# Robot car with a steerable camera

**Who it is for**
- A company that runs robotics courses in schools. It owns its fleet, moves it from class to class and pays for every repair.
- Pupils drive and program the car, bolt attachments to it and steer by its live picture.

**Volume and cost**
- 2,000 a year.
- Works cost of 160 dollars at most, with tooling spread over three years.

**Size and mass**
- Fits a storage crate of 330 x 290 x 280 mm inside, camera upright.
- 2.5 kg at most, without attachments.

**Driving**
- At least 0.4 m/s on a level floor, without attachments.
- Climbs a 25° ramp without attachments.
- Crosses cable covers 15 mm high.
- Carries 3 kg of bolted-on attachments on level floors, and turns on the spot with them for short spells.
- 45 minutes of lesson driving on a charge.

**Camera**
- Live picture over Wi-Fi.
- Turns through at least 240° sideways, and looks from 80° below the horizon to 80° above.
- A short 10 N push on the camera, in any position, must neither bend anything nor force it round.

**Surroundings**
- Dry classrooms: vinyl, carpet, dust.

**Must work with what the buyer owns**
- Two-cell lithium packs, 7.4 V, 2.2 Ah, 85 x 34 x 17 mm, with XT30 plugs.
- USB Micro-B leads.
- Hobby servos with JR plugs.

**Repairs**
- Pack changed without tools.
- Any part of the drive changed with hand tools in half an hour.

**The maker**
- A light-engineering firm with machining, sheet work, welding, plastics, printing, finishing and assembly. Outside suppliers cover castings, extrusions, rubber, tooling, electronics and catalogue parts.

The designer's answer:

Positions are in mm from the turntable's axis: x across, y to the rear, z up from the floor.

**1. What the floor asks of the motors**

I take 2.2 kg for the car, 5.2 kg laden, and a track resistance of 0.15 of the weight, still to be measured. The sprocket's pitch radius is 24 mm. Track pads and a carrier, still to come, may add 0.3 kg: 14% more torque on the ramp, 6% more when laden.
- Ramp, unladen: 9.1 N of slope plus 2.9 N of resistance gives 12 N. 12 x 0.024 / 2 = 0.14 N m a motor.
- Level, laden: 7.7 N, or 0.09 N m a motor.
- Turn on the spot, laden: with friction 0.6, 180 mm of track on the floor and 211 mm between tracks, scrubbing takes 0.6 x 51 x 180 / (4 x 211) = 6.5 N a track. With resistance that is 0.25 N m.

A 37 mm gear motor gives 0.18 N m rated and 0.65 stalled. It covers the level for as long as needed, the ramp too if the resistance proves no higher, and the turn for short spells, which is what the brief allows. A motor rated for the turn would cost money and mass for seconds of use. Its 200 rpm gives 0.50 m/s free.

The controller reads each motor's current. It cuts both motors after 5 s above the rating, or 0.5 s at a stall, and rests them for 15 s. A full laden turn takes 0.66 m of track, or 2.1 s at 0.31 m/s before slip. On a laden ramp, at 0.34 N m, 5 s heat a motor as much as 18 s at its rating.

**2. Tracks with two motors**

Four wheels with two driven would put about half the weight on driven wheels. A 25° ramp then needs friction of 2 x tan 25° = 0.93. Tracks put all the weight to use and need 0.47. Four driven wheels would do it too, but with two more motors or a belt on each side.

The track is a bought model-tank chain, 45 wide, with 90 acetal links on steel pins. It can be shortened or mended link by link. Four wheels a side stand on it and a fifth is raised at the rear. That one sits in a slot with 8.5 mm of travel, which sets the tension. There are no springs, since classroom floors are flat.

**3. Wheels on cantilevered screws**

Each wheel turns on two 4 x 9 x 4 ball bearings on an M4 screw, clamped to the side plate between two flange nuts. If the laden car rests on two wheels, each takes 26 N, 33 mm outside the plate. That is 0.86 N m on a thread root of 3.04 mm³, or 280 MPa, so the screws are class 8.8. Their yield of 640 MPa leaves 360 for preload; the tightening torque is still to be set.

The track's guide horns run in a groove between two rims. A one-piece wheel would need side slides in its mould. Two halves, joined at a spigot in the hub, each come from a plain two-plate mould.

**4. Sprocket and coupling**

The sprocket also has two halves, each with a 20-tooth rim. Both are keyed by two flats to an aluminium coupling on the motor's D-shaft. At stall the track pulls 0.65 / 0.024 = 27 N, 36 mm beyond the gearbox's boss. The 6 mm shaft sees 46 MPa. An outboard bearing would spare the gearbox's bush, but needs a frame outside the track. I leave it out and treat the gear motor as a wearing part. How long the bush lasts is to be tested before release; if that is too short, the bearing must come.

**5. A chassis of cut and bent sheet**

A moulded tub would need one large mould. At 2,000 a year and this cost aim, I keep moulding for the small wheel and sprocket halves, which are needed by the thousand. Decks and side plates are 1.9 mm 5052-H32 aluminium and weigh about 460 g. The same sheet in steel would add 0.9 kg and break the mass limit.

- The upper deck has flanges bent down at x ±71, to which the side plates are screwed.
- One flat side plate serves both sides.
- Each motor has an L-bracket on the deck. The gearbox screws pass through plate and bracket together.
- The lower deck hangs 20 mm below on six posts and carries no wiring.

**6. The pack between the decks**

The pack lies across the car at the rear. Its bay has a bent-up stop, two side guides, foam pads and a door on two thumb screws. On top of the car it would take the controller's place. Between the decks it sits low and slides out to the rear.

**7. A turntable that spares its servo**

The simple head sits straight on a servo's horn. A 10 N push at the camera's top, 126 mm above the horn, then bends a 5.9 mm spline with 1.3 N m, which the servo's own closely spaced bearings must carry. For a buyer who pays for servos, I put the head on a 70 x 90 x 10 ball bearing, clamped between two rings. The servo below supplies only torque.

Servo and bearing must then share an axis. The horn disc has a 20.03 mm pocket for the horn and a 69.97 mm spigot for the bearing's bore. Two crossed pairs of thin leaves, cut in the disc, yield to what error is left. The rings float on their screws until these are tightened last.

**8. The tilting arm**

An equal servo lies on its side in a bent bracket. A U-shaped arm is screwed to its horn on one side and runs on a flanged ball bearing on the other, so the horn isn't the only support.

| Axis | Asked | Servo gives |
|---|---|---|
| Tilt | 10 N x 0.110 m = 1.10 N m, short; about 0.04 to hold the arm level | 1.47 N m stalled, 0.5 lasting |
| Pan | 10 N x 0.120 m = 1.20 N m, short, arm level to the rear | the same |

The tilt axis stands 16.5 mm above the small disc. With the arm level, the camera case passes 2.8 mm over the ring screws.

**9. Making**

- Laser-cut, bent where needed, anodised 5052: decks, door, side plates, brackets, discs and arm. The camera's bracket is painted white.
- Laser-cut and then milled: clamp rings and horn disc, for their seats.
- Turned 6061: couplings.
- Moulded ABS: wheel and sprocket halves.
- Laser-cut 2 mm acrylic: six camera panels with tabs and slots, which need no mould.
- Bought: gear motors, servos, horns, bearings, tracks, camera and Wi-Fi modules, posts, screws and connectors. The two circuit boards are our own layout.

**10. Cables**

- The driver board hangs under the upper deck, near the motors' leads. A twelve-core cable rises through a lined opening to the controller.
- The camera's cable is tied beside the tilt axis and again at the large disc's rim. Tilting moves only the span from the camera to the first tie, and panning only the loop between the two, so neither plug is pulled.
- The pack's lead comes up through a split grommet to an XT30 plug that is tied down.

**11. Assembly**

1. Press nuts, posts and studs into the sheets. Screw motor brackets and posts to the upper deck.
2. Fit motors, side plates and both boards. Plug in while the deck is open above and below.
3. Add the lower deck, couplings, sprockets and wheels. Wrap the tracks, close them with their last pins and tension them.
4. Build the turntable upward from the pan servo, then the cradle and the tilt servo.
5. Tie the head's cables, fit the arm with its finished camera and plug it in. Slide in the pack and close its door.
6. Store the servos' zeros and test full travel.

For a motor change, the track, sprocket and coupling come off and the motor withdraws inward. The side plate stays on.

**12. Check against the brief**

| Target | Verdict |
|---|---|
| Crate 330 x 290 x 280 | Met without pads and carrier: 296 long with the rear wheels fully back, 256 wide, 252 high at the worst tilt; to be measured with both |
| 2.5 kg | Met by estimate, 2.2 kg without pads and carrier; to be weighed with both |
| 0.4 m/s | Met by calculation at 7.4 V, about 0.47; to be tested at 6.8 V, where 0.43 leaves little for a slow motor or a stiffer track |
| 25° ramp | Torque to be tested: 0.14 of 0.18 N m now, but 0.16 at 2.5 kg with pads and carrier, on a guessed track resistance; grip missed by calculation on a smooth ramp, where bare acetal gives about 0.2 to 0.35 and 0.47 is needed. The links need rubber pads. How these hold on acetal, which takes glue badly, is to be worked out; their grip and the torque they add in the laden turn are to be tested |
| 15 mm cable covers | Clearance met, 18.5 mm under the side plates; climbing to be tested |
| 3 kg carried | Torque met on the level, 0.09 N m a motor; fixing missed for larger attachments and to be tested, since the upper deck's free holes are only in its front tongue and under the turntable. The car needs a carrier for 3 kg, clear of the camera; strength and tipping are to be worked out, within the crate and the 0.3 kg of mass left, which the pads share |
| Laden turn | Short spells only: 0.25 N m, and more with the pads, is over the rating; the controller's 5 s limit is to be tested, since it must act before the resettable fuse does |
| 45 minutes | To be tested: 16.3 Wh at an estimated 16 W is an hour, 46 minutes if three quarters is usable |
| Wi-Fi picture | Bought modules; range to be tested |
| Camera travel | Met: 270° pan, 90° down and up |
| 10 N push | Torque met by calculation, for a short while and with the power on; switched off, the servos can be forced round, which misses the target. Question to the buyer: must the camera hold then too, at the price of a self-locking drive on both axes? Bending is about 75 MPa in a leg of the arm and 85 in the camera's bracket, against 160 at yield; the servo bracket's narrow tabs are still to be worked out, and the camera case is to be tested |
| Packs, USB, servos | Packs and USB met: bay, XT30 and a Micro-B socket at the controller's rear edge, with a clear way in beside the main switch. Free servo ports missed so far: of six places for JR ports, pan and tilt use two, and the other four still lack their headers |
| Dry, dusty rooms | To be tested; the track drives have no seals |
| Pack without tools | Met: two thumb screws |
| Half-hour repairs | To be timed |
| 160 dollars | Not costed; this must be done before release, with tooling spread over 6,000 cars; served by sheet without moulds, one side plate for both sides, bought tracks and motors without encoders |

Trade-offs I accept, save where a point is left open:
- Without encoders the car can't measure distance or hold a line by itself.
- Pan and tilt limits are in software, with no stops outside the servos. For tilt this stays open: the servo can turn 270°, but about 3° past level the camera hits the ring screws. The servo bracket needs a stop for each end of the travel.
- The clear deck ahead of the turntable's posts is only 24 mm deep and lies partly under the large disc, so larger attachments need the carrier.
- A laden 25° climb would ask 0.34 N m a motor, so it is no rated duty. A pupil may still try it, and once the fuse opens, 5.2 kg can roll back. So the controller's cut is set to come first, and it shorts the motors as a brake. That slows the car but doesn't hold it: 21.6 N of slope less 6.9 N of resistance leaves 0.18 N m a motor, which lets it creep back at about 0.14 m/s. Switched off, it has no brake. Cut and brake are to be tested laden on the ramp. The creep stays open, with a question to the buyer: must a laden car stand still on a ramp, at the price of a holding brake on each drive?

**13. Not yet fit for ramps and loads**

The pads, the carrier, the tilt stops and the headers of the four free JR ports are not yet in the model that follows. All of them hold up its release, and so do the costing, the tests of the overload cut-off, the motor braking and the life of the gearbox's bush, and the buyer's answers on the push and the holding brake.

design.py (build123d, millimetres) builds the pieces and their assembly, and ends with product, the parts list, where each made piece names the folder of its shop programs. Its other words: bodies: what moves as one, the first standing still; joins: how the copies of a body hold; joints: a tree, each at 0 in the pose drawn; couples: gears, screws, belts and cables; rolls: how it runs on the floor; cables: drawn only; order: each copy with the way it comes from, and how far; show: about six seconds of the product at work; along: threaded on before the wire is fixed; carries: the load of its use; yearly: how many are made in a year; spec: the ratings, loads, sizes and flows of such a product; drives: what moves each axis; tools: tool points with their payload. Part 1 of 3:

FILE: design.py
"""Tracked camera robot: a skid-steered chassis, a pan turntable and a tilting Wi-Fi camera. It faces -y, so its left side is +x."""
from math import acos, atan2, cos, degrees, dist, hypot, pi, radians, sin, tan

from build123d import *


# ---- Pose and axes
PAN, TILT = 87, 27.5
PAN_TRAVEL, TILT_TRAVEL = 270, 180

# ---- Sheet and fasteners
SHEET = 1.9  # the stock gauge nearest 2 mm
THIN_SHEET = 1.52
SEAT_SHEET = 2.66  # the gauge that leaves a lip under the pan bearing's seats
M2, M3, M4 = 2, 3, 4
M2_HOLE, M3_HOLE, M4_HOLE = 2.3, 3.4, 4.3
FLOAT_HOLE = 4  # for M3, in pieces that a pilot locates
M2_CORE, M3_CORE, M3_PITCH = 1.6, 2.5, 0.5
FLANGE_NUT_H, FLANGE_NUT_D = 4.6, 10  # M4
CLINCH_HOLE, STUD_L = 4.2, 8
POST_AF, POST_STUD, POST_THREAD, POST_FLOOR = 5.5, 6, 6, 1.5
PLAIN_WASHER_D, LARGE_WASHER_D, SEMS_WASHERS = 7, 9, 1.1  # the last is a plain and a spring washer together
TIE_W, TIE_T, TIE_HEAD, TIE_SLOT = 2.5, 1, (5, 4.7, 3.6), (4.5, 2)  # cable ties
PLAY = 0.1
LEAD_IN = 0.4
DRAFT, SEAT_DRAFT, ROOT_R = 1, 0.55, 0.6

# ---- Track
TRACK_X, TRACK_W, LINK_PITCH, LINKS = 105.5, 45, 7.5, 90
LINK_BODY_W, LINK_WEB = 38, 1.3
KNUCKLE_R, KNUCKLE_GAP = 1.75, 0.25
GROUSER_TOP, GROUSER_FOOT_W, GROUSER_TIP_W, GROUSER_RAMP = 3.25, 2.2, 1.5, 3
GROUSER_NOTCHES, NOTCH_W, NOTCH_DEPTH = (-11.5, -0.5, 9.8), 2.6, 0.5
FINGERS = ((-16, 3.6), (-6, 5.6), (4, 4), (15.5, 3.6))  # middle and width; +x is toward the chassis
FINGER_FLARE, FINGER_RIM = 1.2, 0.9
WINDOW_X, WINDOW_W = 9.8, 3.6
HORNS, HORN_H, HORN_T, HORN_L, HORN_TAPER = (4.5, -9.7), 5, 2.2, 3.2, 6  # guide horns
PIN_D, PIN_HOLE = 1.5, 1.6
HOLE_PITCH = LINK_PITCH - (PIN_HOLE - PIN_D)  # under pull each pin bears on the far side of its holes

# ---- Road wheels
WHEEL_R, WHEEL_W, WIDE_RIM, NARROW_RIM, WALL = 24, 36, 13, 5, 2
WHEEL_FRONT, WHEEL_PITCH = -109, 60
WHEEL_YS = [WHEEL_FRONT + k * WHEEL_PITCH for k in range(4)]
AXLE_Z = GROUSER_TOP + KNUCKLE_R + PLAY / 2 + WHEEL_R
IDLER = (122, 46)  # where a whole number of links closes the track
IDLER_SLOT = (-2.5, 6)  # forward to close the track, back to tension it; that takes up 11 mm, more than one link
AXLES = [*((y, AXLE_Z) for y in WHEEL_YS), IDLER]
WEB_Z, WHEEL_RIBS, RIB_T = 4.5, 12, 1.1
HUB_D, HUB_BORE, HUB_JOINT, SPIGOT_D, SPIGOT_L, SPIGOT_PRESS = 13, 7.8, 19, 10.2, 4, 0.1
WHEEL_BEARING = (4, 9, 4)  # 684
BEARING_PRESS, BEARING_FLOAT = 0.1, 0.3  # the fits only centre: the axle screw holds bearings and halves captive
SPACER_D, SPACER_L, AXLE_L = 7, 15, 50

# ---- Gear motors, couplings and sprockets
MOTOR_Y, MOTOR_Z, SHAFT_OFF = -80.5, 88, 7
SPROCKET_Z = MOTOR_Z + SHAFT_OFF
GEARBOX_D, GEARBOX_L, CAN_D, CAN_L, CAP_L = 37, 22, 33, 16.5, 3.5
MOTOR_L = GEARBOX_L + CAN_L + CAP_L
MOTOR_PCD, MOTOR_THREAD, BOSS_D, BOSS_H = 31, 3.5, 12, 6  # face of the 37 mm spur gearbox; screws may enter 3
SHAFT_D, SHAFT_FLAT, SHAFT_L, FLAT_L = 6, 5.5, 21, 12
STUB_D, STUB_L, TERMINAL_OFF, TAB, SLEEVE_D, SLEEVE_L = 2, 10, 11.5, (0.5, 2.8, 6), 4, 17
COUPLING_X, COUPLING_D, COUPLING_L, COUPLING_BORE_L, BORE_DRILL, LOCK_Z, LOCK_L = 78, 14, 22.5, 14, 5.8, 5, 5
STEM_D, STEM_AF, STEM_THREAD, STEM_DRILL = 7, 5.5, 8.5, 11
TEETH, TOOTH_T, TIP_R, TIP_W, SEAT_R = 20, 2.4, 26.8, 1.6, 1.95
PITCH_R = LINK_PITCH / 2 / sin(pi / TEETH)
SPROCKET_W, SPROCKET_JOINT, SPROCKET_HUB_D, SPROCKET_HUB = 33, 16, 11, (6, 22)
MOUTH_R, THROAT_R, WAIST_R, THROAT_Z, SPOKES, SPOKE_W = 19, 14, 11.5, 7, 10, 2.4
SPROCKET_X = TRACK_X - WINDOW_X - TOOTH_T / 2
STEM_L = SPROCKET_HUB[1] - SPROCKET_HUB[0]  # the screw's washer seats on the stem, so the hubs bear no preload

# ---- Chassis
DECK_Z, DECK_HALF, DECK_FRONT, DECK_REAR = 62.5, 71, -101, 109
DECK_UNDER = DECK_Z - SHEET
TONGUE_HALF, TONGUE_CORNER, TONGUE_TIP = 29.5, -113.5, -118
TONGUE_HOLES = ((7.3, -110.5), (21.7, -107))
OVAL, CABLE_OVAL, CABLE_OVAL_Y = (48, 17), (40, 12), 33.5  # the second opening
EDGING_T, EDGING_LIP = 0.8, 1.5
LEAD_HOLE, LEAD_MOUTH, LEAD_SLIT, LEAD_NOTCH_Y = 13, 8, 1.5, 101.5  # the battery's lead comes up here, inside the deck's outline
LUG_W, LUG_H, LUG_X, LUG_Y, SWITCH_H = 20, 21, 5, 132, 13  # the main switch's lug, beside the way of a USB Micro-B plug (10.6 x 8.5)
REAR_POST = (65, 103.5)
DECK_SLOTS, DECK_SLOT = ((17, -11), (23, -18), (29, -6)), (8, 3.4)
FLANGE_YS, FLANGE_H, FLANGE_SCREW_YS, FLANGE_SCREW_Z = (-56, 97), 17, (-42, 22, 86), 51.5
RELIEF = 2.5
NOSE_R, NOSE_Z, CREST_R, CREST_Z, TAIL_R, TAIL_Z = 13.5, 32, 19.5, 91, 14, 47
BRACKET_W, BRACKET_INNER, BRACKET_SCREW_XS, BRACKET_SCREW_PITCH = 39, 31.5, (39, 61.5), 27
MOTOR_X = DECK_HALF - SHEET
SIDE_OUT = DECK_HALF + SHEET
WHEEL_X = SIDE_OUT + FLANGE_NUT_H + SPACER_L - WEB_Z - WALL
DECK_GAP, LOWER_HALF, LOWER_FRONT, LOWER_REAR, LOWER_CORNER = 20, 70, -91, 111, 8
LOWER_Z = DECK_UNDER - DECK_GAP
FRONT_SLOT, FRONT_SLOT_Y, FRONT_SLOT_PITCH = (28, 5.5), -84.5, 48.5
VENT, VENT_Y, VENT_PITCH = (26, 3.2), -52, 7
PLUG_WINDOW, PLUG_WINDOW_Y, REAR_WINDOW_Y = (48, 20), -25, 18  # fingers reach the driver's plugs from below

# ---- Turntable
TABLE_D, RING_BORE, DISC_D = 115, 86, 76
POST_SQUARE, DISC_SQUARE = 68, 47
LONG_POST, SHORT_POST, SPARE_HOLE_X = 35, 12, 53
PAN_BEARING = (70, 90, 10)  # 6814
SEAT_DEPTH, SEAT_PLAY, SEAT_LEAD, SPIGOT_AF = 1.3, 0.03, 0.3, 60  # the rings' seats and the horn disc's spigot
SEAT_LIP = SEAT_SHEET - SEAT_DEPTH
FLEX_STAGES = ((31.6, 27.4), (42, 46.2))  # length and spacing of the horn disc's two crossed pairs of leaves
FLEX_W, FLEX_SLOT, FLEX_ROOT = 1.3, 1.9, 5.4
BASE_Z = DECK_Z + LONG_POST
RING_Z = BASE_Z + SHEET + SHORT_POST
BEARING_Z = RING_Z + SEAT_LIP
TOP_Z = BEARING_Z + PAN_BEARING[2]
RING_TOP, DISC_TOP = TOP_Z + SEAT_LIP, TOP_Z + SHEET

# ---- Standard servo and its 25-tooth disc horn, from the underside of the ears
SERVO_L, SERVO_W, SERVO_UP, SERVO_DOWN, SERVO_OFF = 40.4, 20, 10, 26.7, 10.1
EARS_L, EARS_W, EAR_T, EAR_PITCH, EAR_HOLE = 54.5, 18.5, 2.5, (49.5, 10), 3.2  # the holes are lined by the servo's brass eyelets
COLLAR_D, COLLAR_TOP, SPLINE_D, SPLINE_ROOT, SPLINE_TEETH, SPLINE_TOP, OUTPUT_FOOT = 13, 11.6, 5.9, 5.4, 25, 15.4, 8
LEAD_Z, GROMMET = -22, (2.5, 6, 4)
HORN_D, HORN_DISC, HORN_FACE, HORN_HUB_D, HORN_FOOT, HORN_PCD, HORN_EYE = 20, 2.5, 17.4, 9, 12, 14, 8
PAN_SERVO_Z = BASE_Z - EAR_T
HORN_POCKET = PAN_SERVO_Z + HORN_FACE - RING_Z

# ---- Tilt unit
TILT_H = 16.5  # the level camera passes 2.8 mm, or 3 degrees, over the ring screws
U_HALF, U_W, U_TOP, LEG_HOLES, WEB_HOLE_X = 28, 24, 49.5, (16.5, 33), 18.5
EAR_X = SHEET - U_HALF + HORN_FACE
WALL_W, WALL_H, WALL_TIE = 39, 26.5, (16.5, 20)
CRADLE_HALF, TAB_W, TAB_H, FOOT_END, FOOT_XS, FOOT_Y = 29, 8.3, 27, 15.5, (1, 11), 24.5
PIVOT_BEARING, PIVOT_FLANGE, PIVOT_POST = (3, 8, 4), (9.5, 0.9), 4  # F693, on a clinched standoff
WALL_X = U_HALF + PIVOT_FLANGE[1] - PIVOT_BEARING[2] - PIVOT_POST + SHEET
PIVOT_SEAT = 7.99  # reamed for a light press

# ---- Camera, from the middle of its case
CASE_W, CASE_D, CASE_H, PANEL, CASE_Z = 30, 24, 55, 2, 81.5
CASE_IN = CASE_D - 2 * PANEL
CORNERS, CORNER_R, CASE_POST_D = (26, 51), 2.4, 3.2
SIDE_X, SIDE_H, SIDE_TAB, SIDE_TAB_Z, LID_W, LID_TAB, LID_TAB_X = 14.7, 47, 6, 18.5, 22, 4, 6.5  # SIDE_X: the sides' outer faces
TAB_PLAY, SIDE_PLAY, SLOT_RIM = 0.3, 0.7, 1.5  # the slots take sheet of 2 +-0.2, those of the sides also the bracket's width of +-0.3
LENS_Z, LENS_D, LENS_THREAD, LENS_OUT, LOCK_RING_H, HOLDER_L = 13, 14, 12, 12, 3, 9  # M12 x 0.5 lens mount
HOLDER_PITCH, HOLDER_EAR_D, HOLDER_THREAD = 20, 4.4, 5
GRILLE_Z, GRILLE_RINGS, GRILLE_HOLE, VENT_R, VENT_HOLE = -9.5, ((1.7, 4), (3.4, 8), (6.5, 8)), 0.9, 6.3, 1.5
SIDE_HOLE_Y, SIDE_HOLE_Z, SIDE_HOLE, CLIP_H = 7, 16.5, 1.6, 19
MODULE, MODULE_Z, RADIO, RADIO_GAP, SPEAKER_D = (18, 26, 1.2), 9, (18, 45, 1.2), 2, 20
RADIO_SCREWS = ((6.5, -3.5), (-6.5, -3.5), (0, -20.5))  # round the socket
PORT, PORT_Z, PH_SOCKET_H, PH_H = (10, 4.5), -14, 6, 8  # JST PH, 4 ways, top entry

# ---- Electrics
BOARD_T, BOARD_HOLE, BOARD_POST, BOARD_CORNER = 1.6, 3.2, 8, 3
CONTROLLER, CONTROLLER_HOLES, CONTROLLER_Y = (76, 66), (64, 58), 75
DRIVER, DRIVER_HOLES = (54, 52), (46, 26, 6)  # it hangs under the middle of the upper deck
CONTROLLER_Z, DRIVER_Z = DECK_UNDER + BOARD_POST, DECK_Z - BOARD_POST
XH_PITCH, XH_W, XH_H, HEADER_PITCH, SERVO_PLUG_H = 2.5, 5.8, 9.8, 2.54, 16.5  # JST XH; 0.1 inch headers
VH_PITCH, VH_HOLE, VH_PAIR, DRIVE_WAYS = 3.96, 1.7, (7.9, 16, 8.5), 12  # JST VH, 2 ways, side entry; the drive cable's cores
TERMINAL_BLOCK, RECEIVER, RECEIVER_SOCKET_H = (9, 10, 10), (32, 10, 35), 8.5
BATTERY_IN, DRIVE_OUT, CAMERA_OUT, RECEIVER_AT, SWITCH_IN = (32.5, 16), (0, -28), (-33, 7.5), (7, 29), (-22, 29)  # on the controller
SERVO_PORTS = [(-33 + 4 * k, -17) for k in range(6)]
USB_SOCKET, USB_AT = (7.5, 5, 2.6), (-13, 33.5)  # Micro-B, at the controller's rear edge
SENSOR_PORTS = [(-28 + 7.2 * k, y) for k in range(3) for y in (22.4, 18.1)]  # Molex PicoBlade, 3 ways
BUS_PORTS = [(21.3, y) for y in (-23.2, -28.8)]  # JST PH, 3 ways, for serial servos
DRIVE_IN, MOTOR_OUTS = (0, 16.5), ((-12, -15), (12, -15))  # on the driver
STRAND_D, TWIST_PITCH, WRAP_D = 1.7, 14, 4
ROCKER_RIM, ROCKER_CUT, ROCKER_DEPTH, ROCKER_TAB, ROCKER_TAB_XS = (15, 10.5, 1.5), (13.7, 8.5), 10.5, (0.8, 2.8, 6), (0, 5)
XT30, XT30_PITCH, XT30_AT = (10.2, 21, 5.2), 5, (52, 82.5)
TIE_LOOP, ARM_TIE_LOOP = (XT30[0], XT30[2] + SHEET), (2 * STRAND_D, WALL_W / 2 - WALL_TIE[0] - TIE_SLOT[1] / 2 + 2 * STRAND_D)
RIM_TIE_Y = 59.5  # the moving cables' fixed end, at the large disc's rear

# ---- Battery bay: the pack lies across, between the decks, and slides out at the rear
BATTERY, BATTERY_Y, LINER_T = (85, 34, 17), 80, 0.5
PAD, GUIDE_PAD_L, PAD_SQUEEZE, PAD_Z = (42, 3, 9), 10, 0.8, 7.5  # foam on the stop, the door, the roof and the guides
BAY_HALF = BATTERY[1] / 2 + PAD[1] - PAD_SQUEEZE
STOP_W, STOP_H, GUIDE_X, GUIDE_YS = 44, 15, 47, (65, 76)
DOOR_W, DOOR_H, DOOR_FOOT, DOOR_SCREW, DOOR_TRAVEL = 60, 17, 26, (22, 19), 3
SILL_W, SILL_Y = 64, 126

UP, DOWN = (Align.CENTER, Align.CENTER, Align.MIN), (Align.CENTER, Align.CENTER, Align.MAX)
SIDES = (1, -1)


def lean(height, draft=DRAFT):
    """How far a drafted wall leans over that height."""
    return height * tan(radians(draft))


def both(points):
    return [(s * x, y) for s in SIDES for x, y in points]


def corners(width, depth, y=0):
    return both([(width / 2, y - depth / 2), (width / 2, y + depth / 2)])


def polar(radius, angle):
    return radius * cos(radians(angle)), radius * sin(radians(angle))


def tangent_angle(a, b):
    """Direction of the outward normal of the tangent from circle a to circle b, going anticlockwise. Circles are (x, y, r)."""
    return degrees(atan2(b[1] - a[1], b[0] - a[0]) - acos((a[2] - b[2]) / dist(a[:2], b[:2])))


def on_circle(circle, angle):
    x, y = polar(circle[2], angle)
    return circle[0] + x, circle[1] + y


def round_roots(section, *places):
    """Rounds the corners of a moulding's section that lie nearest these places."""
    fillet([section.vertices().sort_by_distance((*place, 0))[0] for place in places], ROOT_R)


def bend(x, y0, y1, side, t=SHEET):
    """The quarter round, inside radius t, from a base on z = 0 up to a flange whose outer face is at x."""
    with BuildPart(mode=Mode.PRIVATE) as corner:
        with BuildSketch(Plane.XZ.offset(-y1)):
            with Locations((x - side * 2 * t, 2 * t)):
                Circle(2 * t)
                Circle(t, mode=Mode.SUBTRACT)
                Rectangle(2 * t, 2 * t, align=(Align.MIN if side > 0 else Align.MAX, Align.MAX), mode=Mode.INTERSECT)
        extrude(amount=y1 - y0)
    return corner.part


def tab(x, y0, y1, side, height):
    """A plain flange with its bend and rounded corners."""
    root = bend(x, y0, y1, side)
    with BuildPart(mode=Mode.PRIVATE) as flange:
        with BuildSketch(Plane.YZ.offset(x)) as face:
            with Locations(((y0 + y1) / 2, 2 * SHEET)):
                Rectangle(y1 - y0, height - 2 * SHEET, align=(Align.CENTER, Align.MIN))
            fillet(face.vertices().group_by(Axis.Y)[-1], 3)
        extrude(amount=-side * SHEET)
        add(root)
    return flange.part


HORN_HOLES = [polar(HORN_PCD / 2, 90 * k) for k in range(4)]
MOTOR_HOLES = [polar(MOTOR_PCD / 2, 60 * k) for k in range(6)]
POSTS, DISC_SCREWS = corners(POST_SQUARE, POST_SQUARE), corners(DISC_SQUARE, DISC_SQUARE)
BRACKET_SCREWS = both([(x, MOTOR_Y + s * BRACKET_SCREW_PITCH / 2) for x in BRACKET_SCREW_XS for s in SIDES])
CONTROLLER_POSTS, DRIVER_POSTS = corners(*CONTROLLER_HOLES, CONTROLLER_Y), corners(*DRIVER_HOLES)
REAR_POSTS, HOLDER_SCREWS = both([REAR_POST]), both([(HOLDER_PITCH / 2, LENS_Z)])
DECK_POSTS = POSTS + REAR_POSTS
DOOR_SCREWS = both([(DOOR_SCREW[0], BATTERY_Y + BAY_HALF + DOOR_SCREW[1])])
FOOT_SCREWS = [(x, s * FOOT_Y) for x in FOOT_XS for s in SIDES]
EAR_HOLES = [(x - SERVO_OFF, y) for x, y in corners(*EAR_PITCH)]


# ======== Chassis
def make_upper_deck():
    """Lies on its top face, flanges up and the switch's lug down; so the robot's left is -x here."""
    flat_half = DECK_HALF - 2 * SHEET
    flange_l, flange_y = FLANGE_YS[1] - FLANGE_YS[0], sum(FLANGE_YS) / 2
    lug = tab(LUG_Y, -LUG_W / 2, LUG_W / 2, 1, LUG_H)
    with BuildPart() as deck:
        with BuildSketch() as plan:
            with BuildLine():
                Polyline((TONGUE_HALF, TONGUE_CORNER), (TONGUE_HALF, DECK_FRONT), (DECK_HALF, DECK_FRONT), (DECK_HALF, DECK_REAR),
                         (-DECK_HALF, DECK_REAR), (-DECK_HALF, DECK_FRONT), (-TONGUE_HALF, DECK_FRONT), (-TONGUE_HALF, TONGUE_CORNER))
                ThreePointArc((-TONGUE_HALF, TONGUE_CORNER), (0, TONGUE_TIP), (TONGUE_HALF, TONGUE_CORNER))
            make_face()
            rows = plan.vertices().group_by(Axis.Y)
            fillet(rows[0] + rows[-1], 5)
            fillet(plan.vertices().filter_by_position(Axis.Y, DECK_FRONT - PLAY, DECK_FRONT + PLAY), 3)
            with Locations(both([(DECK_HALF, flange_y)])):
                Rectangle(2 * (DECK_HALF - flat_half), flange_l, mode=Mode.SUBTRACT)
            with Locations(both([(DECK_HALF, FLANGE_YS[0] - RELIEF / 2), (DECK_HALF, FLANGE_YS[1] + RELIEF / 2)])):
                SlotOverall(4 * SHEET + 2 * RELIEF, RELIEF, mode=Mode.SUBTRACT)
            with Locations((0, MOTOR_Y)):
                SlotOverall(*OVAL, mode=Mode.SUBTRACT)
            with Locations((0, CABLE_OVAL_Y)):
                SlotOverall(*CABLE_OVAL, mode=Mode.SUBTRACT)
            with Locations(both(DECK_SLOTS)):
                SlotOverall(*DECK_SLOT, rotation=90, mode=Mode.SUBTRACT)
            with Locations(both(TONGUE_HOLES) + BRACKET_SCREWS + POSTS):
                Circle(M3_HOLE / 2, mode=Mode.SUBTRACT)
            with Locations(CONTROLLER_POSTS + DRIVER_POSTS):
                Circle(CLINCH_HOLE / 2, mode=Mode.SUBTRACT)
            with Locations(REAR_POSTS):
                Circle(M3 / 2, mode=Mode.SUBTRACT)
            with Locations((-XT30_AT[0], LEAD_NOTCH_Y)):
                Circle(LEAD_HOLE / 2, mode=Mode.SUBTRACT)
                Rectangle(LEAD_MOUTH, LEAD_HOLE, align=(Align.CENTER, Align.MIN), mode=Mode.SUBTRACT)
            with Locations((-XT30_AT[0], XT30_AT[1] - XT30[1] / 4)), GridLocations(TIE_LOOP[0] + TIE_SLOT[1], 0, 2, 1):
                SlotOverall(*TIE_SLOT, rotation=90, mode=Mode.SUBTRACT)
            with Locations((-LUG_X, DECK_REAR)):
                Rectangle(LUG_W, LUG_Y - 2 * SHEET - DECK_REAR, align=(Align.CENTER, Align.MIN))
            fillet([plan.vertices().sort_by_distance((x - LUG_X, y, 0))[0] for x, y in both([(LUG_W / 2, DECK_REAR)])], 3)
        extrude(amount=SHEET)
        with Locations(Plane((-LUG_X, 0, SHEET), (0, 1, 0), (0, 0, -1))):
            add(lug)
        with BuildSketch(Plane.XZ.offset(-LUG_Y)), Locations((-LUG_X, SHEET - SWITCH_H)):
            Rectangle(*ROCKER_CUT)
        extrude(amount=SHEET, mode=Mode.SUBTRACT)
        for side in SIDES:
            add(bend(side * DECK_HALF, *FLANGE_YS, side))
            with BuildSketch(Plane.YZ.offset(side * DECK_HALF)) as flange:
                with Locations((flange_y, 2 * SHEET)):
                    Rectangle(flange_l, FLANGE_H - 2 * SHEET, align=(Align.CENTER, Align.MIN))
                fillet(flange.vertices().group_by(Axis.Y)[-1], 3)
                with Locations([(y, DECK_Z - FLANGE_SCREW_Z) for y in FLANGE_SCREW_YS]):
                    Circle(CLINCH_HOLE / 2, mode=Mode.SUBTRACT)
            extrude(amount=-side * SHEET)
    return deck.part


def make_lower_deck():
    """The battery's front stop and side guides are bent up out of it; a sill at the rear carries the door."""
    stop_y = BATTERY_Y - BAY_HALF - SHEET
    stop, guides = tab(stop_y, -STOP_W / 2, STOP_W / 2, -1, STOP_H), [tab(side * GUIDE_X, *GUIDE_YS, side, STOP_H) for side in SIDES]
    stop_root, guide_root, guide_w, guide_y = stop_y + 2 * SHEET, GUIDE_X - 2 * SHEET, GUIDE_YS[1] - GUIDE_YS[0], sum(GUIDE_YS) / 2
    with BuildPart() as deck:
        with BuildSketch():
            with Locations((0, (LOWER_FRONT + LOWER_REAR) / 2)):
                RectangleRounded(2 * LOWER_HALF, LOWER_REAR - LOWER_FRONT, LOWER_CORNER)
            with Locations((0, LOWER_REAR)):
                RectangleRounded(SILL_W, 2 * (SILL_Y - LOWER_REAR), 4)
            with Locations((0, FRONT_SLOT_Y)), GridLocations(FRONT_SLOT_PITCH, 0, 3, 1):
                SlotOverall(*FRONT_SLOT, mode=Mode.SUBTRACT)
            with Locations((0, VENT_Y)), GridLocations(VENT_PITCH, 0, 3, 1):
                SlotOverall(*VENT, rotation=90, mode=Mode.SUBTRACT)
            with Locations((0, PLUG_WINDOW_Y)):
                RectangleRounded(*PLUG_WINDOW, 5, mode=Mode.SUBTRACT)
            with Locations((0, stop_root + RELIEF)):
                RectangleRounded(STOP_W + 2 * RELIEF, stop_root + RELIEF - REAR_WINDOW_Y, 2, align=(Align.CENTER, Align.MAX), mode=Mode.SUBTRACT)
                Rectangle(STOP_W, RELIEF, align=(Align.CENTER, Align.MAX))
            for side in SIDES:
                with Locations(Location((side * (guide_root - RELIEF), guide_y), 90 - 90 * side)):
                    RectangleRounded(LOWER_HALF, guide_w + 2 * RELIEF, 2, align=(Align.MIN, Align.CENTER), mode=Mode.SUBTRACT)
                    Rectangle(RELIEF, guide_w, align=(Align.MIN, Align.CENTER))
            with Locations(DECK_POSTS):
                Circle(M3_HOLE / 2, mode=Mode.SUBTRACT)
            with Locations(DOOR_SCREWS):
                Circle(CLINCH_HOLE / 2, mode=Mode.SUBTRACT)
        extrude(amount=SHEET)
        add(stop, rotation=(0, 0, 90))
        add(guides)
    return deck.part


def make_battery_door():
    """The face toward the pack is x = 0; the slots let it follow the pack's width."""
    upright = tab(0, -DOOR_W / 2, DOOR_W / 2, -1, DOOR_H)
    with BuildPart() as door:
        with BuildSketch() as foot:
            with Locations((2 * SHEET, 0)):
                Rectangle(DOOR_FOOT - 2 * SHEET, DOOR_W, align=(Align.MIN, Align.CENTER))
            fillet(foot.vertices().group_by(Axis.X)[-1], 3)
            with Locations((DOOR_SCREW[1], 0)), GridLocations(0, 2 * DOOR_SCREW[0], 1, 2):
                SlotCenterToCenter(DOOR_TRAVEL, M3_HOLE, mode=Mode.SUBTRACT)
        extrude(amount=SHEET)
        add(upright)
    return door.part


def gearbox_holes():
    with BuildSketch(mode=Mode.PRIVATE) as holes:
        with Locations(MOTOR_HOLES):
            Circle(M3_HOLE / 2)
        with Locations((0, SHAFT_OFF)):
            Circle(BOSS_D / 2 + 2 * PLAY)
    return holes.sketch


def make_side_plate():
    """Drawn in the robot's y and z; the same plate serves both sides."""
    lobes = [(WHEEL_YS[0], NOSE_Z, NOSE_R), (WHEEL_YS[-1], NOSE_Z, NOSE_R), (IDLER[0], TAIL_Z, TAIL_R), (MOTOR_Y, CREST_Z, CREST_R)]
    motor_holes = gearbox_holes()
    with BuildPart() as plate:
        with BuildSketch():
            with BuildLine():
                for before, lobe, after in zip(lobes[-1:] + lobes, lobes, lobes[1:] + lobes):
                    arrive, leave = tangent_angle(before, lobe), tangent_angle(lobe, after)
                    CenterArc(lobe[:2], lobe[2], arrive, (leave - arrive) % 360)
                    Line(on_circle(lobe, leave), on_circle(after, leave))
            make_face()
            with Locations(AXLES[:-1]):
                Circle(M4_HOLE / 2, mode=Mode.SUBTRACT)
            with Locations((IDLER[0] + sum(IDLER_SLOT) / 2, IDLER[1])):
                SlotCenterToCenter(IDLER_SLOT[1] - IDLER_SLOT[0], M4_HOLE, mode=Mode.SUBTRACT)
            with Locations([(y, FLANGE_SCREW_Z) for y in FLANGE_SCREW_YS]):
                Circle(FLOAT_HOLE / 2, mode=Mode.SUBTRACT)
            with Locations((MOTOR_Y, MOTOR_Z)):
                add(motor_holes, mode=Mode.SUBTRACT)
        extrude(amount=SHEET)
    return plate.part


def make_motor_bracket():
    """The upright's outer face is x = 0."""
    height, motor_holes = MOTOR_Z - DECK_Z, gearbox_holes()
    with BuildPart() as bracket:
        with BuildSketch() as foot:
            with Locations((-2 * SHEET, 0)):
                Rectangle(DECK_HALF - BRACKET_INNER - 2 * SHEET, BRACKET_W, align=(Align.MAX, Align.CENTER))
            fillet(foot.vertices().group_by(Axis.X)[0], 3)
            with Locations([(x - DECK_HALF, s * BRACKET_SCREW_PITCH / 2) for x in BRACKET_SCREW_XS for s in SIDES]):
                Circle(M3_HOLE / 2, mode=Mode.SUBTRACT)
        extrude(amount=SHEET)
        add(bend(0, -BRACKET_W / 2, BRACKET_W / 2, 1))
        with BuildSketch(Plane.YZ):
            with Locations((0, height)):
                Circle(BRACKET_W / 2)
                Rectangle(BRACKET_W, height - 2 * SHEET, align=(Align.CENTER, Align.MAX))
                add(motor_holes, mode=Mode.SUBTRACT)
        extrude(amount=-SHEET)
    return bracket.part


# ======== Track: the 1:16 model tank track, which is sold ready pinned and shortened link by link
def track_link():
    """Its own pin lies on the x axis, the next link's a pitch along y; the tread faces +z."""
    web_from, web_to = KNUCKLE_R + KNUCKLE_GAP, LINK_PITCH - KNUCKLE_R - KNUCKLE_GAP
    web_top = LINK_WEB - KNUCKLE_R
    with BuildPart() as link:
        with BuildSketch(Plane.YZ):  # hinge barrel and grouser
            Circle(KNUCKLE_R)
            Polygon((GROUSER_FOOT_W / 2, 0), (GROUSER_TIP_W / 2, GROUSER_TOP), (-GROUSER_TIP_W / 2, GROUSER_TOP), (-GROUSER_FOOT_W / 2, 0), align=None)
        extrude(amount=TRACK_W / 2, both=True)
        with BuildSketch(Plane.XZ):  # the grouser's notches and ramped ends
            with Locations([(x, GROUSER_TOP) for x in GROUSER_NOTCHES]):
                Rectangle(NOTCH_W, 2 * NOTCH_DEPTH)
            for side in SIDES:
                Polygon(*[(side * TRACK_W / 2, web_from), (side * TRACK_W / 2, GROUSER_TOP), (side * (TRACK_W / 2 - GROUSER_RAMP), GROUSER_TOP)][::side], align=None)
        extrude(amount=GROUSER_FOOT_W, both=True, mode=Mode.SUBTRACT)
        with BuildSketch(Plane.XY.offset(-KNUCKLE_R)):  # web, with the window for the sprocket's inner teeth
            Rectangle(LINK_BODY_W, web_to, align=(Align.CENTER, Align.MIN))
            with Locations((WINDOW_X, 0)):
                Rectangle(WINDOW_W, 2 * LINK_PITCH, mode=Mode.SUBTRACT)
        extrude(amount=LINK_WEB)
        for x, width in FINGERS:
            tip, root = width / 2, width / 2 + FINGER_FLARE
            with BuildSketch(Plane.XY.offset(-KNUCKLE_R)):
                half = [(root, 0), (root, web_from), (tip, web_to), (tip, LINK_PITCH)]
                Polygon(*[(x + u, v) for u, v in half], *[(x - u, v) for u, v in half[::-1]], align=None)
            extrude(amount=2 * KNUCKLE_R)
            with Locations((x, LINK_PITCH, 0)):
                Cylinder(KNUCKLE_R, width, rotation=(0, 90, 0))
            with BuildSketch(Plane.XY.offset(web_top)):  # tread pocket
                half = [(root - FINGER_RIM, web_from), (tip - FINGER_RIM, web_to)]
                Polygon(*[(x + u, v) for u, v in half], *[(x - u, v) for u, v in half[::-1]], align=None)
            extrude(amount=2 * KNUCKLE_R, mode=Mode.SUBTRACT)
            with Locations((x, 0, 0)):  # room for the finger of the link before
                Box(width + 2 * KNUCKLE_GAP, 2 * web_from, 2 * web_from, mode=Mode.SUBTRACT)
        with BuildSketch(Plane.XY.offset(-KNUCKLE_R)):
            with Locations([(x, LINK_PITCH / 2) for x in HORNS]):
                Rectangle(HORN_T, HORN_L)
        extrude(amount=-HORN_H, taper=HORN_TAPER)
        with Locations((0, LINK_PITCH / 2, 0)), GridLocations(0, HOLE_PITCH, 1, 2):
            Cylinder(PIN_HOLE / 2, TRACK_W, rotation=(0, 90, 0), mode=Mode.SUBTRACT)
    return link.part


def track_pin():
    with BuildPart() as pin:
        Cylinder(PIN_D / 2, TRACK_W - 1, rotation=(0, 90, 0))
    return pin.part


# ======== Road wheels: z runs outward from the wheel's inner face
SEAT_D, SEAT_LEAN = WHEEL_BEARING[1] - BEARING_PRESS, lean(WHEEL_BEARING[2], SEAT_DRAFT)
BEARING_ZS = (WEB_Z + WALL, WEB_Z + WALL + WHEEL_BEARING[2] + SPACER_L)
OUTER_SHOULDER = BEARING_ZS[1] - BEARING_FLOAT


def make_wheel_inner_half():
    hub, seat, web_top, shoulder = HUB_D / 2, SEAT_D / 2, WEB_Z + WALL, BEARING_ZS[0] + WHEEL_BEARING[2]
    floor, lip, rim_in = HUB_JOINT - SPIGOT_L - 3 * PLAY, WIDE_RIM - WEB_Z, WHEEL_R - WALL
    with BuildPart() as half:
        with BuildSketch(Plane.XZ) as section:
            Polygon((seat + LEAD_IN, WEB_Z), (rim_in, WEB_Z), (rim_in + lean(WEB_Z), 0), (WHEEL_R - lean(WEB_Z), 0), (WHEEL_R, WEB_Z), (WHEEL_R, web_top),
                    (WHEEL_R - lean(lip), WIDE_RIM), (rim_in + lean(lip), WIDE_RIM), (rim_in, web_top), (hub + lean(HUB_JOINT - web_top), web_top), (hub, HUB_JOINT),
                    (SPIGOT_D / 2 + LEAD_IN, HUB_JOINT), (SPIGOT_D / 2 + lean(SPIGOT_L, SEAT_DRAFT), HUB_JOINT - LEAD_IN), (SPIGOT_D / 2, floor), (HUB_BORE / 2 + lean(floor - shoulder), floor),
                    (HUB_BORE / 2, shoulder), (seat, shoulder), (seat + SEAT_LEAN, web_top), align=None)
            round_roots(section, (rim_in, WEB_Z), (rim_in, web_top), (hub, web_top))
        revolve(axis=Axis.Z)
        with BuildSketch(Plane.XY.offset(WEB_Z)):  # ribs and their collar on the face toward the chassis
            with PolarLocations((hub + rim_in) / 2, WHEEL_RIBS):
                Rectangle(rim_in - hub + WALL / 2, RIB_T)
            Circle(hub)
            Circle(seat + LEAD_IN, mode=Mode.SUBTRACT)
        extrude(amount=-WALL, taper=2 * DRAFT)
    return half.part


def make_wheel_outer_half():
    hub, seat, shoulder, web = HUB_D / 2, SEAT_D / 2, OUTER_SHOULDER, WHEEL_W - WALL
    spigot, tip, rim, rim_in = (SPIGOT_D + SPIGOT_PRESS) / 2, HUB_JOINT - SPIGOT_L, WHEEL_W - NARROW_RIM, WHEEL_R - WALL
    with BuildPart() as half:
        with BuildSketch(Plane.XZ) as section:
            Polygon((HUB_BORE / 2 + lean(shoulder - tip), tip), (spigot - LEAD_IN / 2, tip), (spigot, tip + LEAD_IN), (spigot + lean(SPIGOT_L, SEAT_DRAFT), HUB_JOINT), (hub, HUB_JOINT),
                    (hub + lean(web - HUB_JOINT), web), (rim_in, web), (rim_in + lean(web - rim), rim), (WHEEL_R - lean(web - rim), rim), (WHEEL_R, web),
                    (WHEEL_R, WHEEL_W - LEAD_IN), (WHEEL_R - LEAD_IN, WHEEL_W), (seat + LEAD_IN, WHEEL_W), (seat + lean(WHEEL_BEARING[2] + BEARING_FLOAT, SEAT_DRAFT), BEARING_ZS[1] + WHEEL_BEARING[2]), (seat, shoulder),
                    (HUB_BORE / 2, shoulder), align=None)
            round_roots(section, (hub, web), (rim_in, web))
        revolve(axis=Axis.Z)
    return half.part


# ======== Sprocket: z runs outward from the inner rim's inner face
def toothed_rim():
    """A tooth lies on +x."""
    step = 360 / TEETH
    flank = polar(SEAT_R, 110)
    tip_angle = step / 2 - degrees(TIP_W / 2 / TIP_R)
    with BuildSketch(mode=Mode.PRIVATE) as gap:
        with BuildLine():
            low, high = (PITCH_R + flank[0], -flank[1]), (PITCH_R + flank[0], flank[1])
            ThreePointArc(high, (PITCH_R - SEAT_R, 0), low)
            Polyline(low, polar(TIP_R, -tip_angle), (TIP_R + WALL, 0), polar(TIP_R, tip_angle), high)
        make_face()
    with BuildSketch(mode=Mode.PRIVATE) as rim:
        Circle(TIP_R)
        Circle(MOUTH_R - WALL / 4, mode=Mode.SUBTRACT)
        with PolarLocations(0, TEETH, step / 2):
            add(gap.sketch, mode=Mode.SUBTRACT)
    return rim.sketch


def stem_section(play=0):
    """The two flats key both sprocket halves to the coupling, teeth in line."""
    with BuildSketch(mode=Mode.PRIVATE) as section:
        Circle((STEM_D + play) / 2)
        Rectangle(2 * STEM_D, STEM_AF + play, mode=Mode.INTERSECT)
    return section.sketch


def sprocket_half(depth, hub_z, spokes):
    """A toothed rim on z = 0, a trumpet that narrows to a floor at that depth, and a hub inside it."""
    rim, bore, floor, hub = toothed_rim(), stem_section(PLAY / 2), depth - WALL, SPROCKET_HUB_D / 2
    with BuildPart() as half:
        with BuildSketch(Plane.XZ) as section:
            with BuildLine():
                ThreePointArc((MOUTH_R, TOOTH_T), (THROAT_R, THROAT_Z), (WAIST_R, floor))
                Polyline((WAIST_R, floor), (WAIST_R - PLAY, depth), (0, depth), (0, hub_z), (hub, hub_z), (hub + lean(floor - hub_z), floor), (WAIST_R - WALL, floor))
                ThreePointArc((WAIST_R - WALL, floor), (THROAT_R - WALL, THROAT_Z - WALL / 2), (MOUTH_R - WALL / 2, 0))
                Polyline((MOUTH_R - WALL / 2, 0), (MOUTH_R, 0), (MOUTH_R, TOOTH_T))
            make_face()
            round_roots(section, (hub, floor), (WAIST_R - WALL, floor))
        revolve(axis=Axis.Z)
        extrude(rim, amount=TOOTH_T)
        with BuildSketch(Plane.XY.offset(depth)):
            add(bore)
        extrude(amount=hub_z - depth, taper=-SEAT_DRAFT, mode=Mode.SUBTRACT)
        if spokes:
            with BuildSketch():
                Circle(MOUTH_R - WALL)
                Circle(WAIST_R - 2 * WALL, mode=Mode.SUBTRACT)
                with PolarLocations(THROAT_R, spokes):
                    Rectangle(MOUTH_R, SPOKE_W, mode=Mode.SUBTRACT)
            extrude(amount=floor, taper=SEAT_DRAFT, mode=Mode.SUBTRACT)
    return half.part


def make_sprocket_inner_half():
    return sprocket_half(SPROCKET_JOINT, SPROCKET_HUB[0], 0)


def make_sprocket_outer_half():
    return sprocket_half(SPROCKET_W - SPROCKET_JOINT, SPROCKET_W - SPROCKET_HUB[1], SPOKES)


def make_coupling():
    """The bore takes the 6 mm D-shaft; the lock screw comes from +y onto its flat."""
    stem, end = stem_section(), COUPLING_L + STEM_L
    with BuildPart() as coupling:
        Cylinder(COUPLING_D / 2, COUPLING_L, align=UP)
        chamfer(coupling.edges().filter_by(GeomType.CIRCLE), LEAD_IN)
        Cylinder(STEM_D / 2, end, align=UP)
        chamfer(coupling.edges().sort_by(Axis.Z)[-1], LEAD_IN)
        with BuildSketch(Plane.XY.offset(COUPLING_L)):
            Circle(STEM_D)
            add(stem, mode=Mode.SUBTRACT)
        extrude(amount=STEM_L, mode=Mode.SUBTRACT)
        Cylinder(SHAFT_D / 2, COUPLING_BORE_L, align=UP, mode=Mode.SUBTRACT)
        Cylinder(BORE_DRILL / 2, COUPLING_BORE_L + 1, align=UP, mode=Mode.SUBTRACT)
        Cone(SHAFT_D / 2 + LEAD_IN, SHAFT_D / 2, LEAD_IN, align=UP, mode=Mode.SUBTRACT)
        with Locations((0, 0, end)):
            Cylinder(M3 / 2, STEM_THREAD, align=DOWN, mode=Mode.SUBTRACT)
            Cylinder(M3_CORE / 2, STEM_DRILL, align=DOWN, mode=Mode.SUBTRACT)
        with Locations((0, 0, LOCK_Z)):
            Cylinder(M3 / 2, COUPLING_D, rotation=(-90, 0, 0), align=UP, mode=Mode.SUBTRACT)
    return coupling.part


# ======== Turntable
def make_large_disc():
    """The pan servo hangs under it, its long end toward the front."""
    with BuildPart() as disc:
        with BuildSketch():
            Circle(TABLE_D / 2)
            with Locations((0, -SERVO_OFF)):
                RectangleRounded(SERVO_W + 0.6, SERVO_L + 0.6, 1, mode=Mode.SUBTRACT)
            with Locations(POSTS + both([(SPARE_HOLE_X, 0)]) + [(y, x) for x, y in EAR_HOLES]):
                Circle(M3_HOLE / 2, mode=Mode.SUBTRACT)
            with Locations((0, RIM_TIE_Y - (TIE_LOOP[0] + TIE_SLOT[1]) / 2)):
                SlotOverall(*TIE_SLOT, mode=Mode.SUBTRACT)
        extrude(amount=SHEET)
    return disc.part


def make_clamp_ring():
    """Seat up. The bearing's outer ring centres it, and it floats on its screws until they are tight."""
    seat = (PAN_BEARING[1] + SEAT_PLAY) / 2
    with BuildPart() as ring:
        with BuildSketch():
            Circle(TABLE_D / 2)
            Circle(RING_BORE / 2, mode=Mode.SUBTRACT)
            with Locations(POSTS):
                Circle(FLOAT_HOLE / 2, mode=Mode.SUBTRACT)
        extrude(amount=SEAT_SHEET)
        with Locations((0, 0, SEAT_SHEET)):
            Cylinder(seat, SEAT_DEPTH, align=DOWN, mode=Mode.SUBTRACT)
            Cone(seat, seat + SEAT_LEAD, SEAT_LEAD, align=DOWN, mode=Mode.SUBTRACT)
    return ring.part


def make_small_disc():
    with BuildPart() as disc:
        with BuildSketch():
            Circle(DISC_D / 2)
            with Locations(DISC_SCREWS):
                Circle(M3_HOLE / 2, mode=Mode.SUBTRACT)
            with Locations(FOOT_SCREWS):
                Circle(CLINCH_HOLE / 2, mode=Mode.SUBTRACT)
        extrude(amount=SHEET)
    return disc.part


def leaf_slots(length, spacing):
    """Two U-shaped slots, one inside the other and open opposite ways, which leave a pair of leaves along x."""
    with BuildSketch(mode=Mode.PRIVATE) as slots:
        for side in SIDES:
            width = spacing - side * (FLEX_W + FLEX_SLOT)
            with Locations((side * length / 2, 0)):
                SlotCenterToCenter(width, FLEX_SLOT, rotation=90)
            with Locations((side * FLEX_ROOT / 2, 0)), GridLocations(0, width, 1, 2):
                SlotCenterToCenter(length - FLEX_ROOT, FLEX_SLOT)
    return slots.sketch


def make_horn_disc():
    # Its pocket fits the horn and its spigot the bearing's bore, which puts both on one axis. Two crossed pairs of leaves
    # pass the horn's torque without play (0.3 degrees and 100 MPa at stall), and yield sideways (20 to 55 N/mm) and in height
    spigot, pocket = (PAN_BEARING[0] - SEAT_PLAY) / 2, (HORN_D + SEAT_PLAY) / 2
    stages = [leaf_slots(*stage) for stage in FLEX_STAGES]
    with BuildPart() as disc:
        Cylinder(spigot, SEAT_SHEET, align=UP)
        chamfer(disc.edges().sort_by(Axis.Z)[-1], SEAT_LEAD)
        Box(SPIGOT_AF, SPIGOT_AF, SEAT_SHEET, rotation=(0, 0, 45), align=UP, mode=Mode.INTERSECT)  # flats beside the screws
        Cylinder(DISC_D / 2, SEAT_LIP, align=UP)
        Cylinder(pocket, HORN_POCKET, align=UP, mode=Mode.SUBTRACT)
        Cone(pocket + SEAT_LEAD, pocket, SEAT_LEAD, align=UP, mode=Mode.SUBTRACT)
        with BuildSketch():
            Circle(HORN_EYE / 2)
            with Locations(HORN_HOLES):
                Circle(M3_HOLE / 2)
            with Locations(DISC_SCREWS):
                Circle(CLINCH_HOLE / 2)
            for k, slots in enumerate(stages):
                add(slots, rotation=45 + 90 * k)
        extrude(amount=SEAT_SHEET, mode=Mode.SUBTRACT)
    return disc.part


# ======== Tilt unit
def make_servo_bracket():
    """Stands on the small disc, origin on the pan axis: two tabs for the servo's ears, a wall for the pivot."""
    tab_y, base_from, base_to = CRADLE_HALF - TAB_W / 2, EAR_X + 2 * SHEET, WALL_X - 2 * SHEET
    with BuildPart() as bracket:
        with BuildSketch() as base:
            with Locations((base_from, 0)):
                Rectangle(FOOT_END - base_from, 2 * CRADLE_HALF, align=(Align.MIN, Align.CENTER))
            fillet(base.vertices().group_by(Axis.X)[-1], 3)
            with Locations((base_from, 0)):
                Rectangle(base_to - base_from, WALL_W, align=(Align.MIN, Align.CENTER))
                RectangleRounded(2 * RELIEF, 2 * (CRADLE_HALF - TAB_W), 1, mode=Mode.SUBTRACT)
            with Locations(FOOT_SCREWS):
                Circle(M3_HOLE / 2, mode=Mode.SUBTRACT)
        extrude(amount=SHEET)
        for side in SIDES:
            add(bend(EAR_X, side * tab_y - TAB_W / 2, side * tab_y + TAB_W / 2, -1))
        with BuildSketch(Plane.YZ.offset(EAR_X)) as tabs:
            with Locations(both([(tab_y, 2 * SHEET)])):
                Rectangle(TAB_W, TAB_H - 2 * SHEET, align=(Align.CENTER, Align.MIN))
            fillet(tabs.vertices().group_by(Axis.Y)[-1], 2.5)
            with Locations(corners(*EAR_PITCH, TILT_H)):
                Circle(M3_HOLE / 2, mode=Mode.SUBTRACT)
        extrude(amount=SHEET)
        add(bend(WALL_X, -WALL_W / 2, WALL_W / 2, 1))
        with BuildSketch(Plane.YZ.offset(WALL_X)) as wall:
            with Locations((0, 2 * SHEET)):
                Rectangle(WALL_W, WALL_H - 2 * SHEET, align=(Align.CENTER, Align.MIN))
            fillet(wall.vertices().group_by(Axis.Y)[-1], 2.5)
            with Locations((SERVO_OFF, TILT_H)):  # the pivot's standoff
                Circle(CLINCH_HOLE / 2, mode=Mode.SUBTRACT)
            with Locations(WALL_TIE):  # the camera's cable is tied close to the tilt axis
                SlotOverall(*TIE_SLOT, rotation=90, mode=Mode.SUBTRACT)
            with Locations((-SERVO_OFF, TILT_H)):  # spare holes
                Circle(M2 / 2, mode=Mode.SUBTRACT)
                with PolarLocations(6.4, 4):
                    Circle(M2 / 2, mode=Mode.SUBTRACT)
        extrude(amount=-SHEET)
    return bracket.part

def make_u_bracket():
    """Lies on its web, legs up; the tilt axis is U_TOP above. The leg at +x takes the pivot bearing."""
    with BuildPart() as bracket:
        with BuildSketch():
            Rectangle(2 * U_HALF - 4 * SHEET, U_W)
            with GridLocations(WEB_HOLE_X, 0, 3, 1):
                Circle(M3_HOLE / 2, mode=Mode.SUBTRACT)
            with Locations(HORN_HOLES[::2]):
                Circle(M2 / 2, mode=Mode.SUBTRACT)
        extrude(amount=SHEET)
        for side in SIDES:
            add(bend(side * U_HALF, -U_W / 2, U_W / 2, side))
            with BuildSketch(Plane.YZ.offset(side * U_HALF)):
                with Locations((0, U_TOP)):
                    Circle(U_W / 2)
                    Rectangle(U_W, U_TOP - 2 * SHEET, align=(Align.CENTER, Align.MAX))
                    Circle((PIVOT_SEAT if side > 0 else HORN_EYE) / 2, mode=Mode.SUBTRACT)
                    with Locations(HORN_HOLES):
                        Circle((M2_HOLE if side > 0 else M3_HOLE) / 2, mode=Mode.SUBTRACT)
                    with Locations([(0, -h) for h in LEG_HOLES]):
                        Circle(M3_HOLE / 2, mode=Mode.SUBTRACT)
            extrude(amount=-side * SHEET)
        chamfer(bracket.edges().filter_by(GeomType.CIRCLE).sort_by_distance((U_HALF, 0, U_TOP))[0], SEAT_LEAD)
    return bracket.part


# ======== Camera
def make_camera_bracket():
    half = SIDE_X + THIN_SHEET
    with BuildPart() as bracket:
        with BuildSketch():
            Rectangle(2 * half - 4 * THIN_SHEET, CASE_IN - 1)
            Circle(M3_HOLE / 2, mode=Mode.SUBTRACT)
            with Locations(HORN_HOLES[::2]):
                Circle(M2_HOLE / 2, mode=Mode.SUBTRACT)
        extrude(amount=THIN_SHEET)
        for side in SIDES:
            add(bend(side * half, (1 - CASE_IN) / 2, (CASE_IN - 1) / 2, side, THIN_SHEET))
            with BuildSketch(Plane.YZ.offset(side * half)) as cheek:
                with Locations((0, 2 * THIN_SHEET)):
                    Rectangle(CASE_IN - 1, CLIP_H - 2 * THIN_SHEET, align=(Align.CENTER, Align.MIN))
                fillet(cheek.vertices().group_by(Axis.Y)[-1], 1.5)
                with Locations((0, CASE_Z - SIDE_HOLE_Z - U_TOP)), GridLocations(SIDE_HOLE_Y, 0, 3, 1):
                    Circle(M2_HOLE / 2, mode=Mode.SUBTRACT)
            extrude(amount=-side * THIN_SHEET)
    return bracket.part


def face_panel_outline():
    """Front and back: corner eyes for the posts, and slots for the tabs of the four panels between."""
    with BuildSketch(mode=Mode.PRIVATE) as outline:
        RectangleRounded(CASE_W, CASE_H, PANEL)
        with Locations(corners(*CORNERS)):
            Circle(CORNER_R)
            Circle(M2_HOLE / 2, mode=Mode.SUBTRACT)
        for places, slot in ((corners(2 * SIDE_X - PANEL, 2 * SIDE_TAB_Z), (PANEL + SIDE_PLAY, SIDE_TAB + TAB_PLAY)),
                             (corners(2 * LID_TAB_X, CORNERS[1]), (LID_TAB + TAB_PLAY, PANEL + TAB_PLAY))):
            with Locations(places):
                RectangleRounded(*(size + 2 * SLOT_RIM for size in slot), 1)
                Rectangle(*slot, mode=Mode.SUBTRACT)
    return outline.sketch


GRILLE = [(0, 0), *(polar(r, 360 / count * k) for r, count in GRILLE_RINGS for k in range(count))]


def make_case_front():
    outline = face_panel_outline()
    with BuildPart() as panel:
        with BuildSketch():
            add(outline)
            with Locations((0, LENS_Z)):
                Circle(LENS_THREAD / 2 + 0.3, mode=Mode.SUBTRACT)
            with Locations(HOLDER_SCREWS):
                Circle(M2_HOLE / 2, mode=Mode.SUBTRACT)
            with Locations((0, GRILLE_Z)), Locations(GRILLE):
                Circle(GRILLE_HOLE / 2, mode=Mode.SUBTRACT)
        extrude(amount=PANEL)
    return panel.part


def make_case_back():
    outline = face_panel_outline()
    with BuildPart() as panel:
        with BuildSketch():
            add(outline)
            with Locations((0, PORT_Z)):
                RectangleRounded(PORT[0] + 1, PORT[1] + 1, 0.5, mode=Mode.SUBTRACT)
            with Locations(*RADIO_SCREWS):
                Circle(M2_HOLE / 2, mode=Mode.SUBTRACT)
        extrude(amount=PANEL)
    return panel.part


def make_case_side():
    with BuildPart() as panel:
        with BuildSketch():
            Rectangle(CASE_IN, SIDE_H)
            with GridLocations(0, 2 * SIDE_TAB_Z, 1, 2):
                Rectangle(CASE_D, SIDE_TAB)
            with Locations(both([(SIDE_HOLE_Y, -SIDE_HOLE_Z)])):
                Circle(M2_HOLE / 2, mode=Mode.SUBTRACT)
            with Locations(both([(SIDE_HOLE_Y, SIDE_HOLE_Z)]) + [(SIDE_HOLE_Y, 0)]):
                Circle(SIDE_HOLE / 2, mode=Mode.SUBTRACT)
        extrude(amount=PANEL)
    return panel.part


def make_case_end():
    """Top and bottom; the holes pass sound to the microphone and air to the board."""
    with BuildPart() as panel:
        with BuildSketch():
            Rectangle(LID_W, CASE_IN)
            with GridLocations(2 * LID_TAB_X, 0, 2, 1):
                Rectangle(LID_TAB, CASE_D)
            Circle(VENT_HOLE / 2, mode=Mode.SUBTRACT)
            with PolarLocations(VENT_R, 8):
                Circle(VENT_HOLE / 2, mode=Mode.SUBTRACT)
        extrude(amount=PANEL)
    return panel.part


# ======== Circuit boards
def bare_board(size, holes, sockets=()):
    with BuildPart() as board:
        with BuildSketch():
            RectangleRounded(*size, BOARD_CORNER)
            with Locations(corners(*holes)):
                Circle(BOARD_HOLE / 2, mode=Mode.SUBTRACT)
            for socket in sockets:
                with Locations(socket), GridLocations(VH_PITCH, 0, 2, 1):
                    Circle(VH_HOLE / 2, mode=Mode.SUBTRACT)
        extrude(amount=BOARD_T)
    return board.part


def make_controller_board():
    return bare_board(CONTROLLER, CONTROLLER_HOLES)


def make_driver_board():
    return bare_board(DRIVER, DRIVER_HOLES, MOTOR_OUTS)


# ======== Bought units
def make_gear_motor_case():
    """The shaft is z; the gearbox's face lies on z = 0."""
    with BuildPart() as case:
        with Locations((0, -SHAFT_OFF, 0)):
            Cylinder(GEARBOX_D / 2, GEARBOX_L, align=DOWN)
        fillet(case.edges().filter_by(GeomType.CIRCLE), 0.8)
        with Locations((0, -SHAFT_OFF, 0)):
            Cylinder(CAN_D / 2, GEARBOX_L + CAN_L, align=DOWN)
            with Locations(MOTOR_HOLES):
                Cylinder(M3 / 2, MOTOR_THREAD, align=DOWN, mode=Mode.SUBTRACT)
        with Locations([(s * CAN_D / 2, -SHAFT_OFF, CAP_L - MOTOR_L) for s in SIDES]):  # notches that key the end cap
            Box(3, 3, 2.5, align=UP, mode=Mode.SUBTRACT)
        with Locations((0, -SHAFT_OFF, CAP_L - MOTOR_L)), PolarLocations(CAN_D / 2, 4, 45):  # crimps that hold it
            Box(2, 2, 1, align=UP, mode=Mode.SUBTRACT)
        Cylinder(BOSS_D / 2, BOSS_H, align=UP)
        Cylinder(SHAFT_D / 2 + 0.02, 2 * BOSS_H, mode=Mode.SUBTRACT)
    return case.part


def make_gear_motor_cap():
    with BuildPart() as cap:
        with Locations((0, -SHAFT_OFF, -MOTOR_L)):
            Cylinder(CAN_D / 2, CAP_L, align=UP)
        fillet(cap.edges().sort_by(Axis.Z)[0], 0.8)
        with Locations((0, -SHAFT_OFF, -MOTOR_L)):
            with Locations([(s * (CAN_D / 2 - 0.75), 0, CAP_L) for s in SIDES]):
                Box(1.5, 3, 2.5, align=UP)
            Cylinder(5, 3, align=DOWN)  # rear bearing
            Cylinder(STUB_D / 2, 3, align=DOWN, mode=Mode.SUBTRACT)
            with GridLocations(0, 2 * TERMINAL_OFF, 1, 2):
                Box(*TAB, align=DOWN)
    return cap.part


def make_gear_motor_stub():
    with BuildPart() as stub:
        with Locations((0, -SHAFT_OFF, -MOTOR_L)):
            Cylinder(STUB_D / 2, STUB_L, align=DOWN)
    return stub.part


def make_gear_motor_shaft():
    with BuildPart() as shaft:
        with Locations((0, 0, SHAFT_L)):
            Cylinder(SHAFT_D / 2 - 0.01, SHAFT_L + BOSS_H - PLAY, align=DOWN)
        chamfer(shaft.edges().sort_by(Axis.Z)[-1], LEAD_IN)
        with Locations((0, SHAFT_FLAT, SHAFT_L)):
            Box(SHAFT_D, SHAFT_D, FLAT_L, align=DOWN, mode=Mode.SUBTRACT)
    return shaft.part


def make_motor_terminal():
    with BuildPart() as terminal:
        Cylinder(SLEEVE_D / 2, SLEEVE_L, align=DOWN)
        chamfer(terminal.edges().sort_by(Axis.Z)[0], 0.7)
        with Locations((0, 0, -0.6 * SLEEVE_L)):  # the sleeve's waist over the crimp
            Torus(SLEEVE_D / 2 + 1.6, 2, mode=Mode.SUBTRACT)
        Box(TAB[0] - PLAY / 2, *TAB[1:], align=DOWN, mode=Mode.SUBTRACT)  # its rolled edges pinch the tab
    return terminal.part


def make_servo_case():
    with BuildPart() as case:
        with Locations((-SERVO_OFF, 0, -SERVO_DOWN)):
            Box(SERVO_L, SERVO_W, SERVO_UP + SERVO_DOWN, align=UP)
        fillet(case.edges(), 1)
        for z in (-3, 7 - SERVO_DOWN):  # seams of the three-part case
            with BuildSketch(Plane.XY.offset(z)), Locations((-SERVO_OFF, 0)):
                Rectangle(SERVO_L + 1, SERVO_W + 1)
                RectangleRounded(SERVO_L - 0.5, SERVO_W - 0.5, 1, mode=Mode.SUBTRACT)
            extrude(amount=0.3, mode=Mode.SUBTRACT)
        with BuildSketch():
            with Locations((-SERVO_OFF, 0)):
                RectangleRounded(EARS_L, EARS_W, 1.5)
            with Locations(EAR_HOLES):
                Circle(EAR_HOLE / 2, mode=Mode.SUBTRACT)
        extrude(amount=EAR_T)
        with BuildSketch(Plane.XY.offset(SERVO_UP)):  # covers over the output and the last gear
            Circle(COLLAR_D / 2)
            with Locations((-8, 0)):
                Circle(5)
        extrude(amount=COLLAR_TOP - SERVO_UP)
        with Locations((-21.5, 0, SERVO_UP)):  # recess for the rating label
            Box(12, 16, 0.3, align=DOWN, mode=Mode.SUBTRACT)
        with Locations((-SERVO_OFF, 0, 3 - SERVO_DOWN)), GridLocations(SERVO_L - 3.6, SERVO_W - 3.6, 2, 2):  # the case screws, in wells open at the corners
            Cylinder(2.4, 3, align=DOWN, mode=Mode.SUBTRACT)
            Cylinder(1.6, 1.3, align=DOWN)
        with Locations((SERVO_L / 2 - SERVO_OFF + GROMMET[0] / 2, 0, LEAD_Z)):
            Box(*GROMMET)
        with Locations((0, 0, OUTPUT_FOOT)):
            Cylinder(SPLINE_D / 2 + 0.03, SERVO_UP, align=UP, mode=Mode.SUBTRACT)
    return case.part


def spline_section():
    with BuildSketch(Plane.XY.offset(HORN_FOOT), mode=Mode.PRIVATE) as section:
        Polygon(*[polar((SPLINE_ROOT if k % 2 else SPLINE_D - PLAY) / 2, 180 / SPLINE_TEETH * k) for k in range(2 * SPLINE_TEETH)], align=None)
    return section.sketch
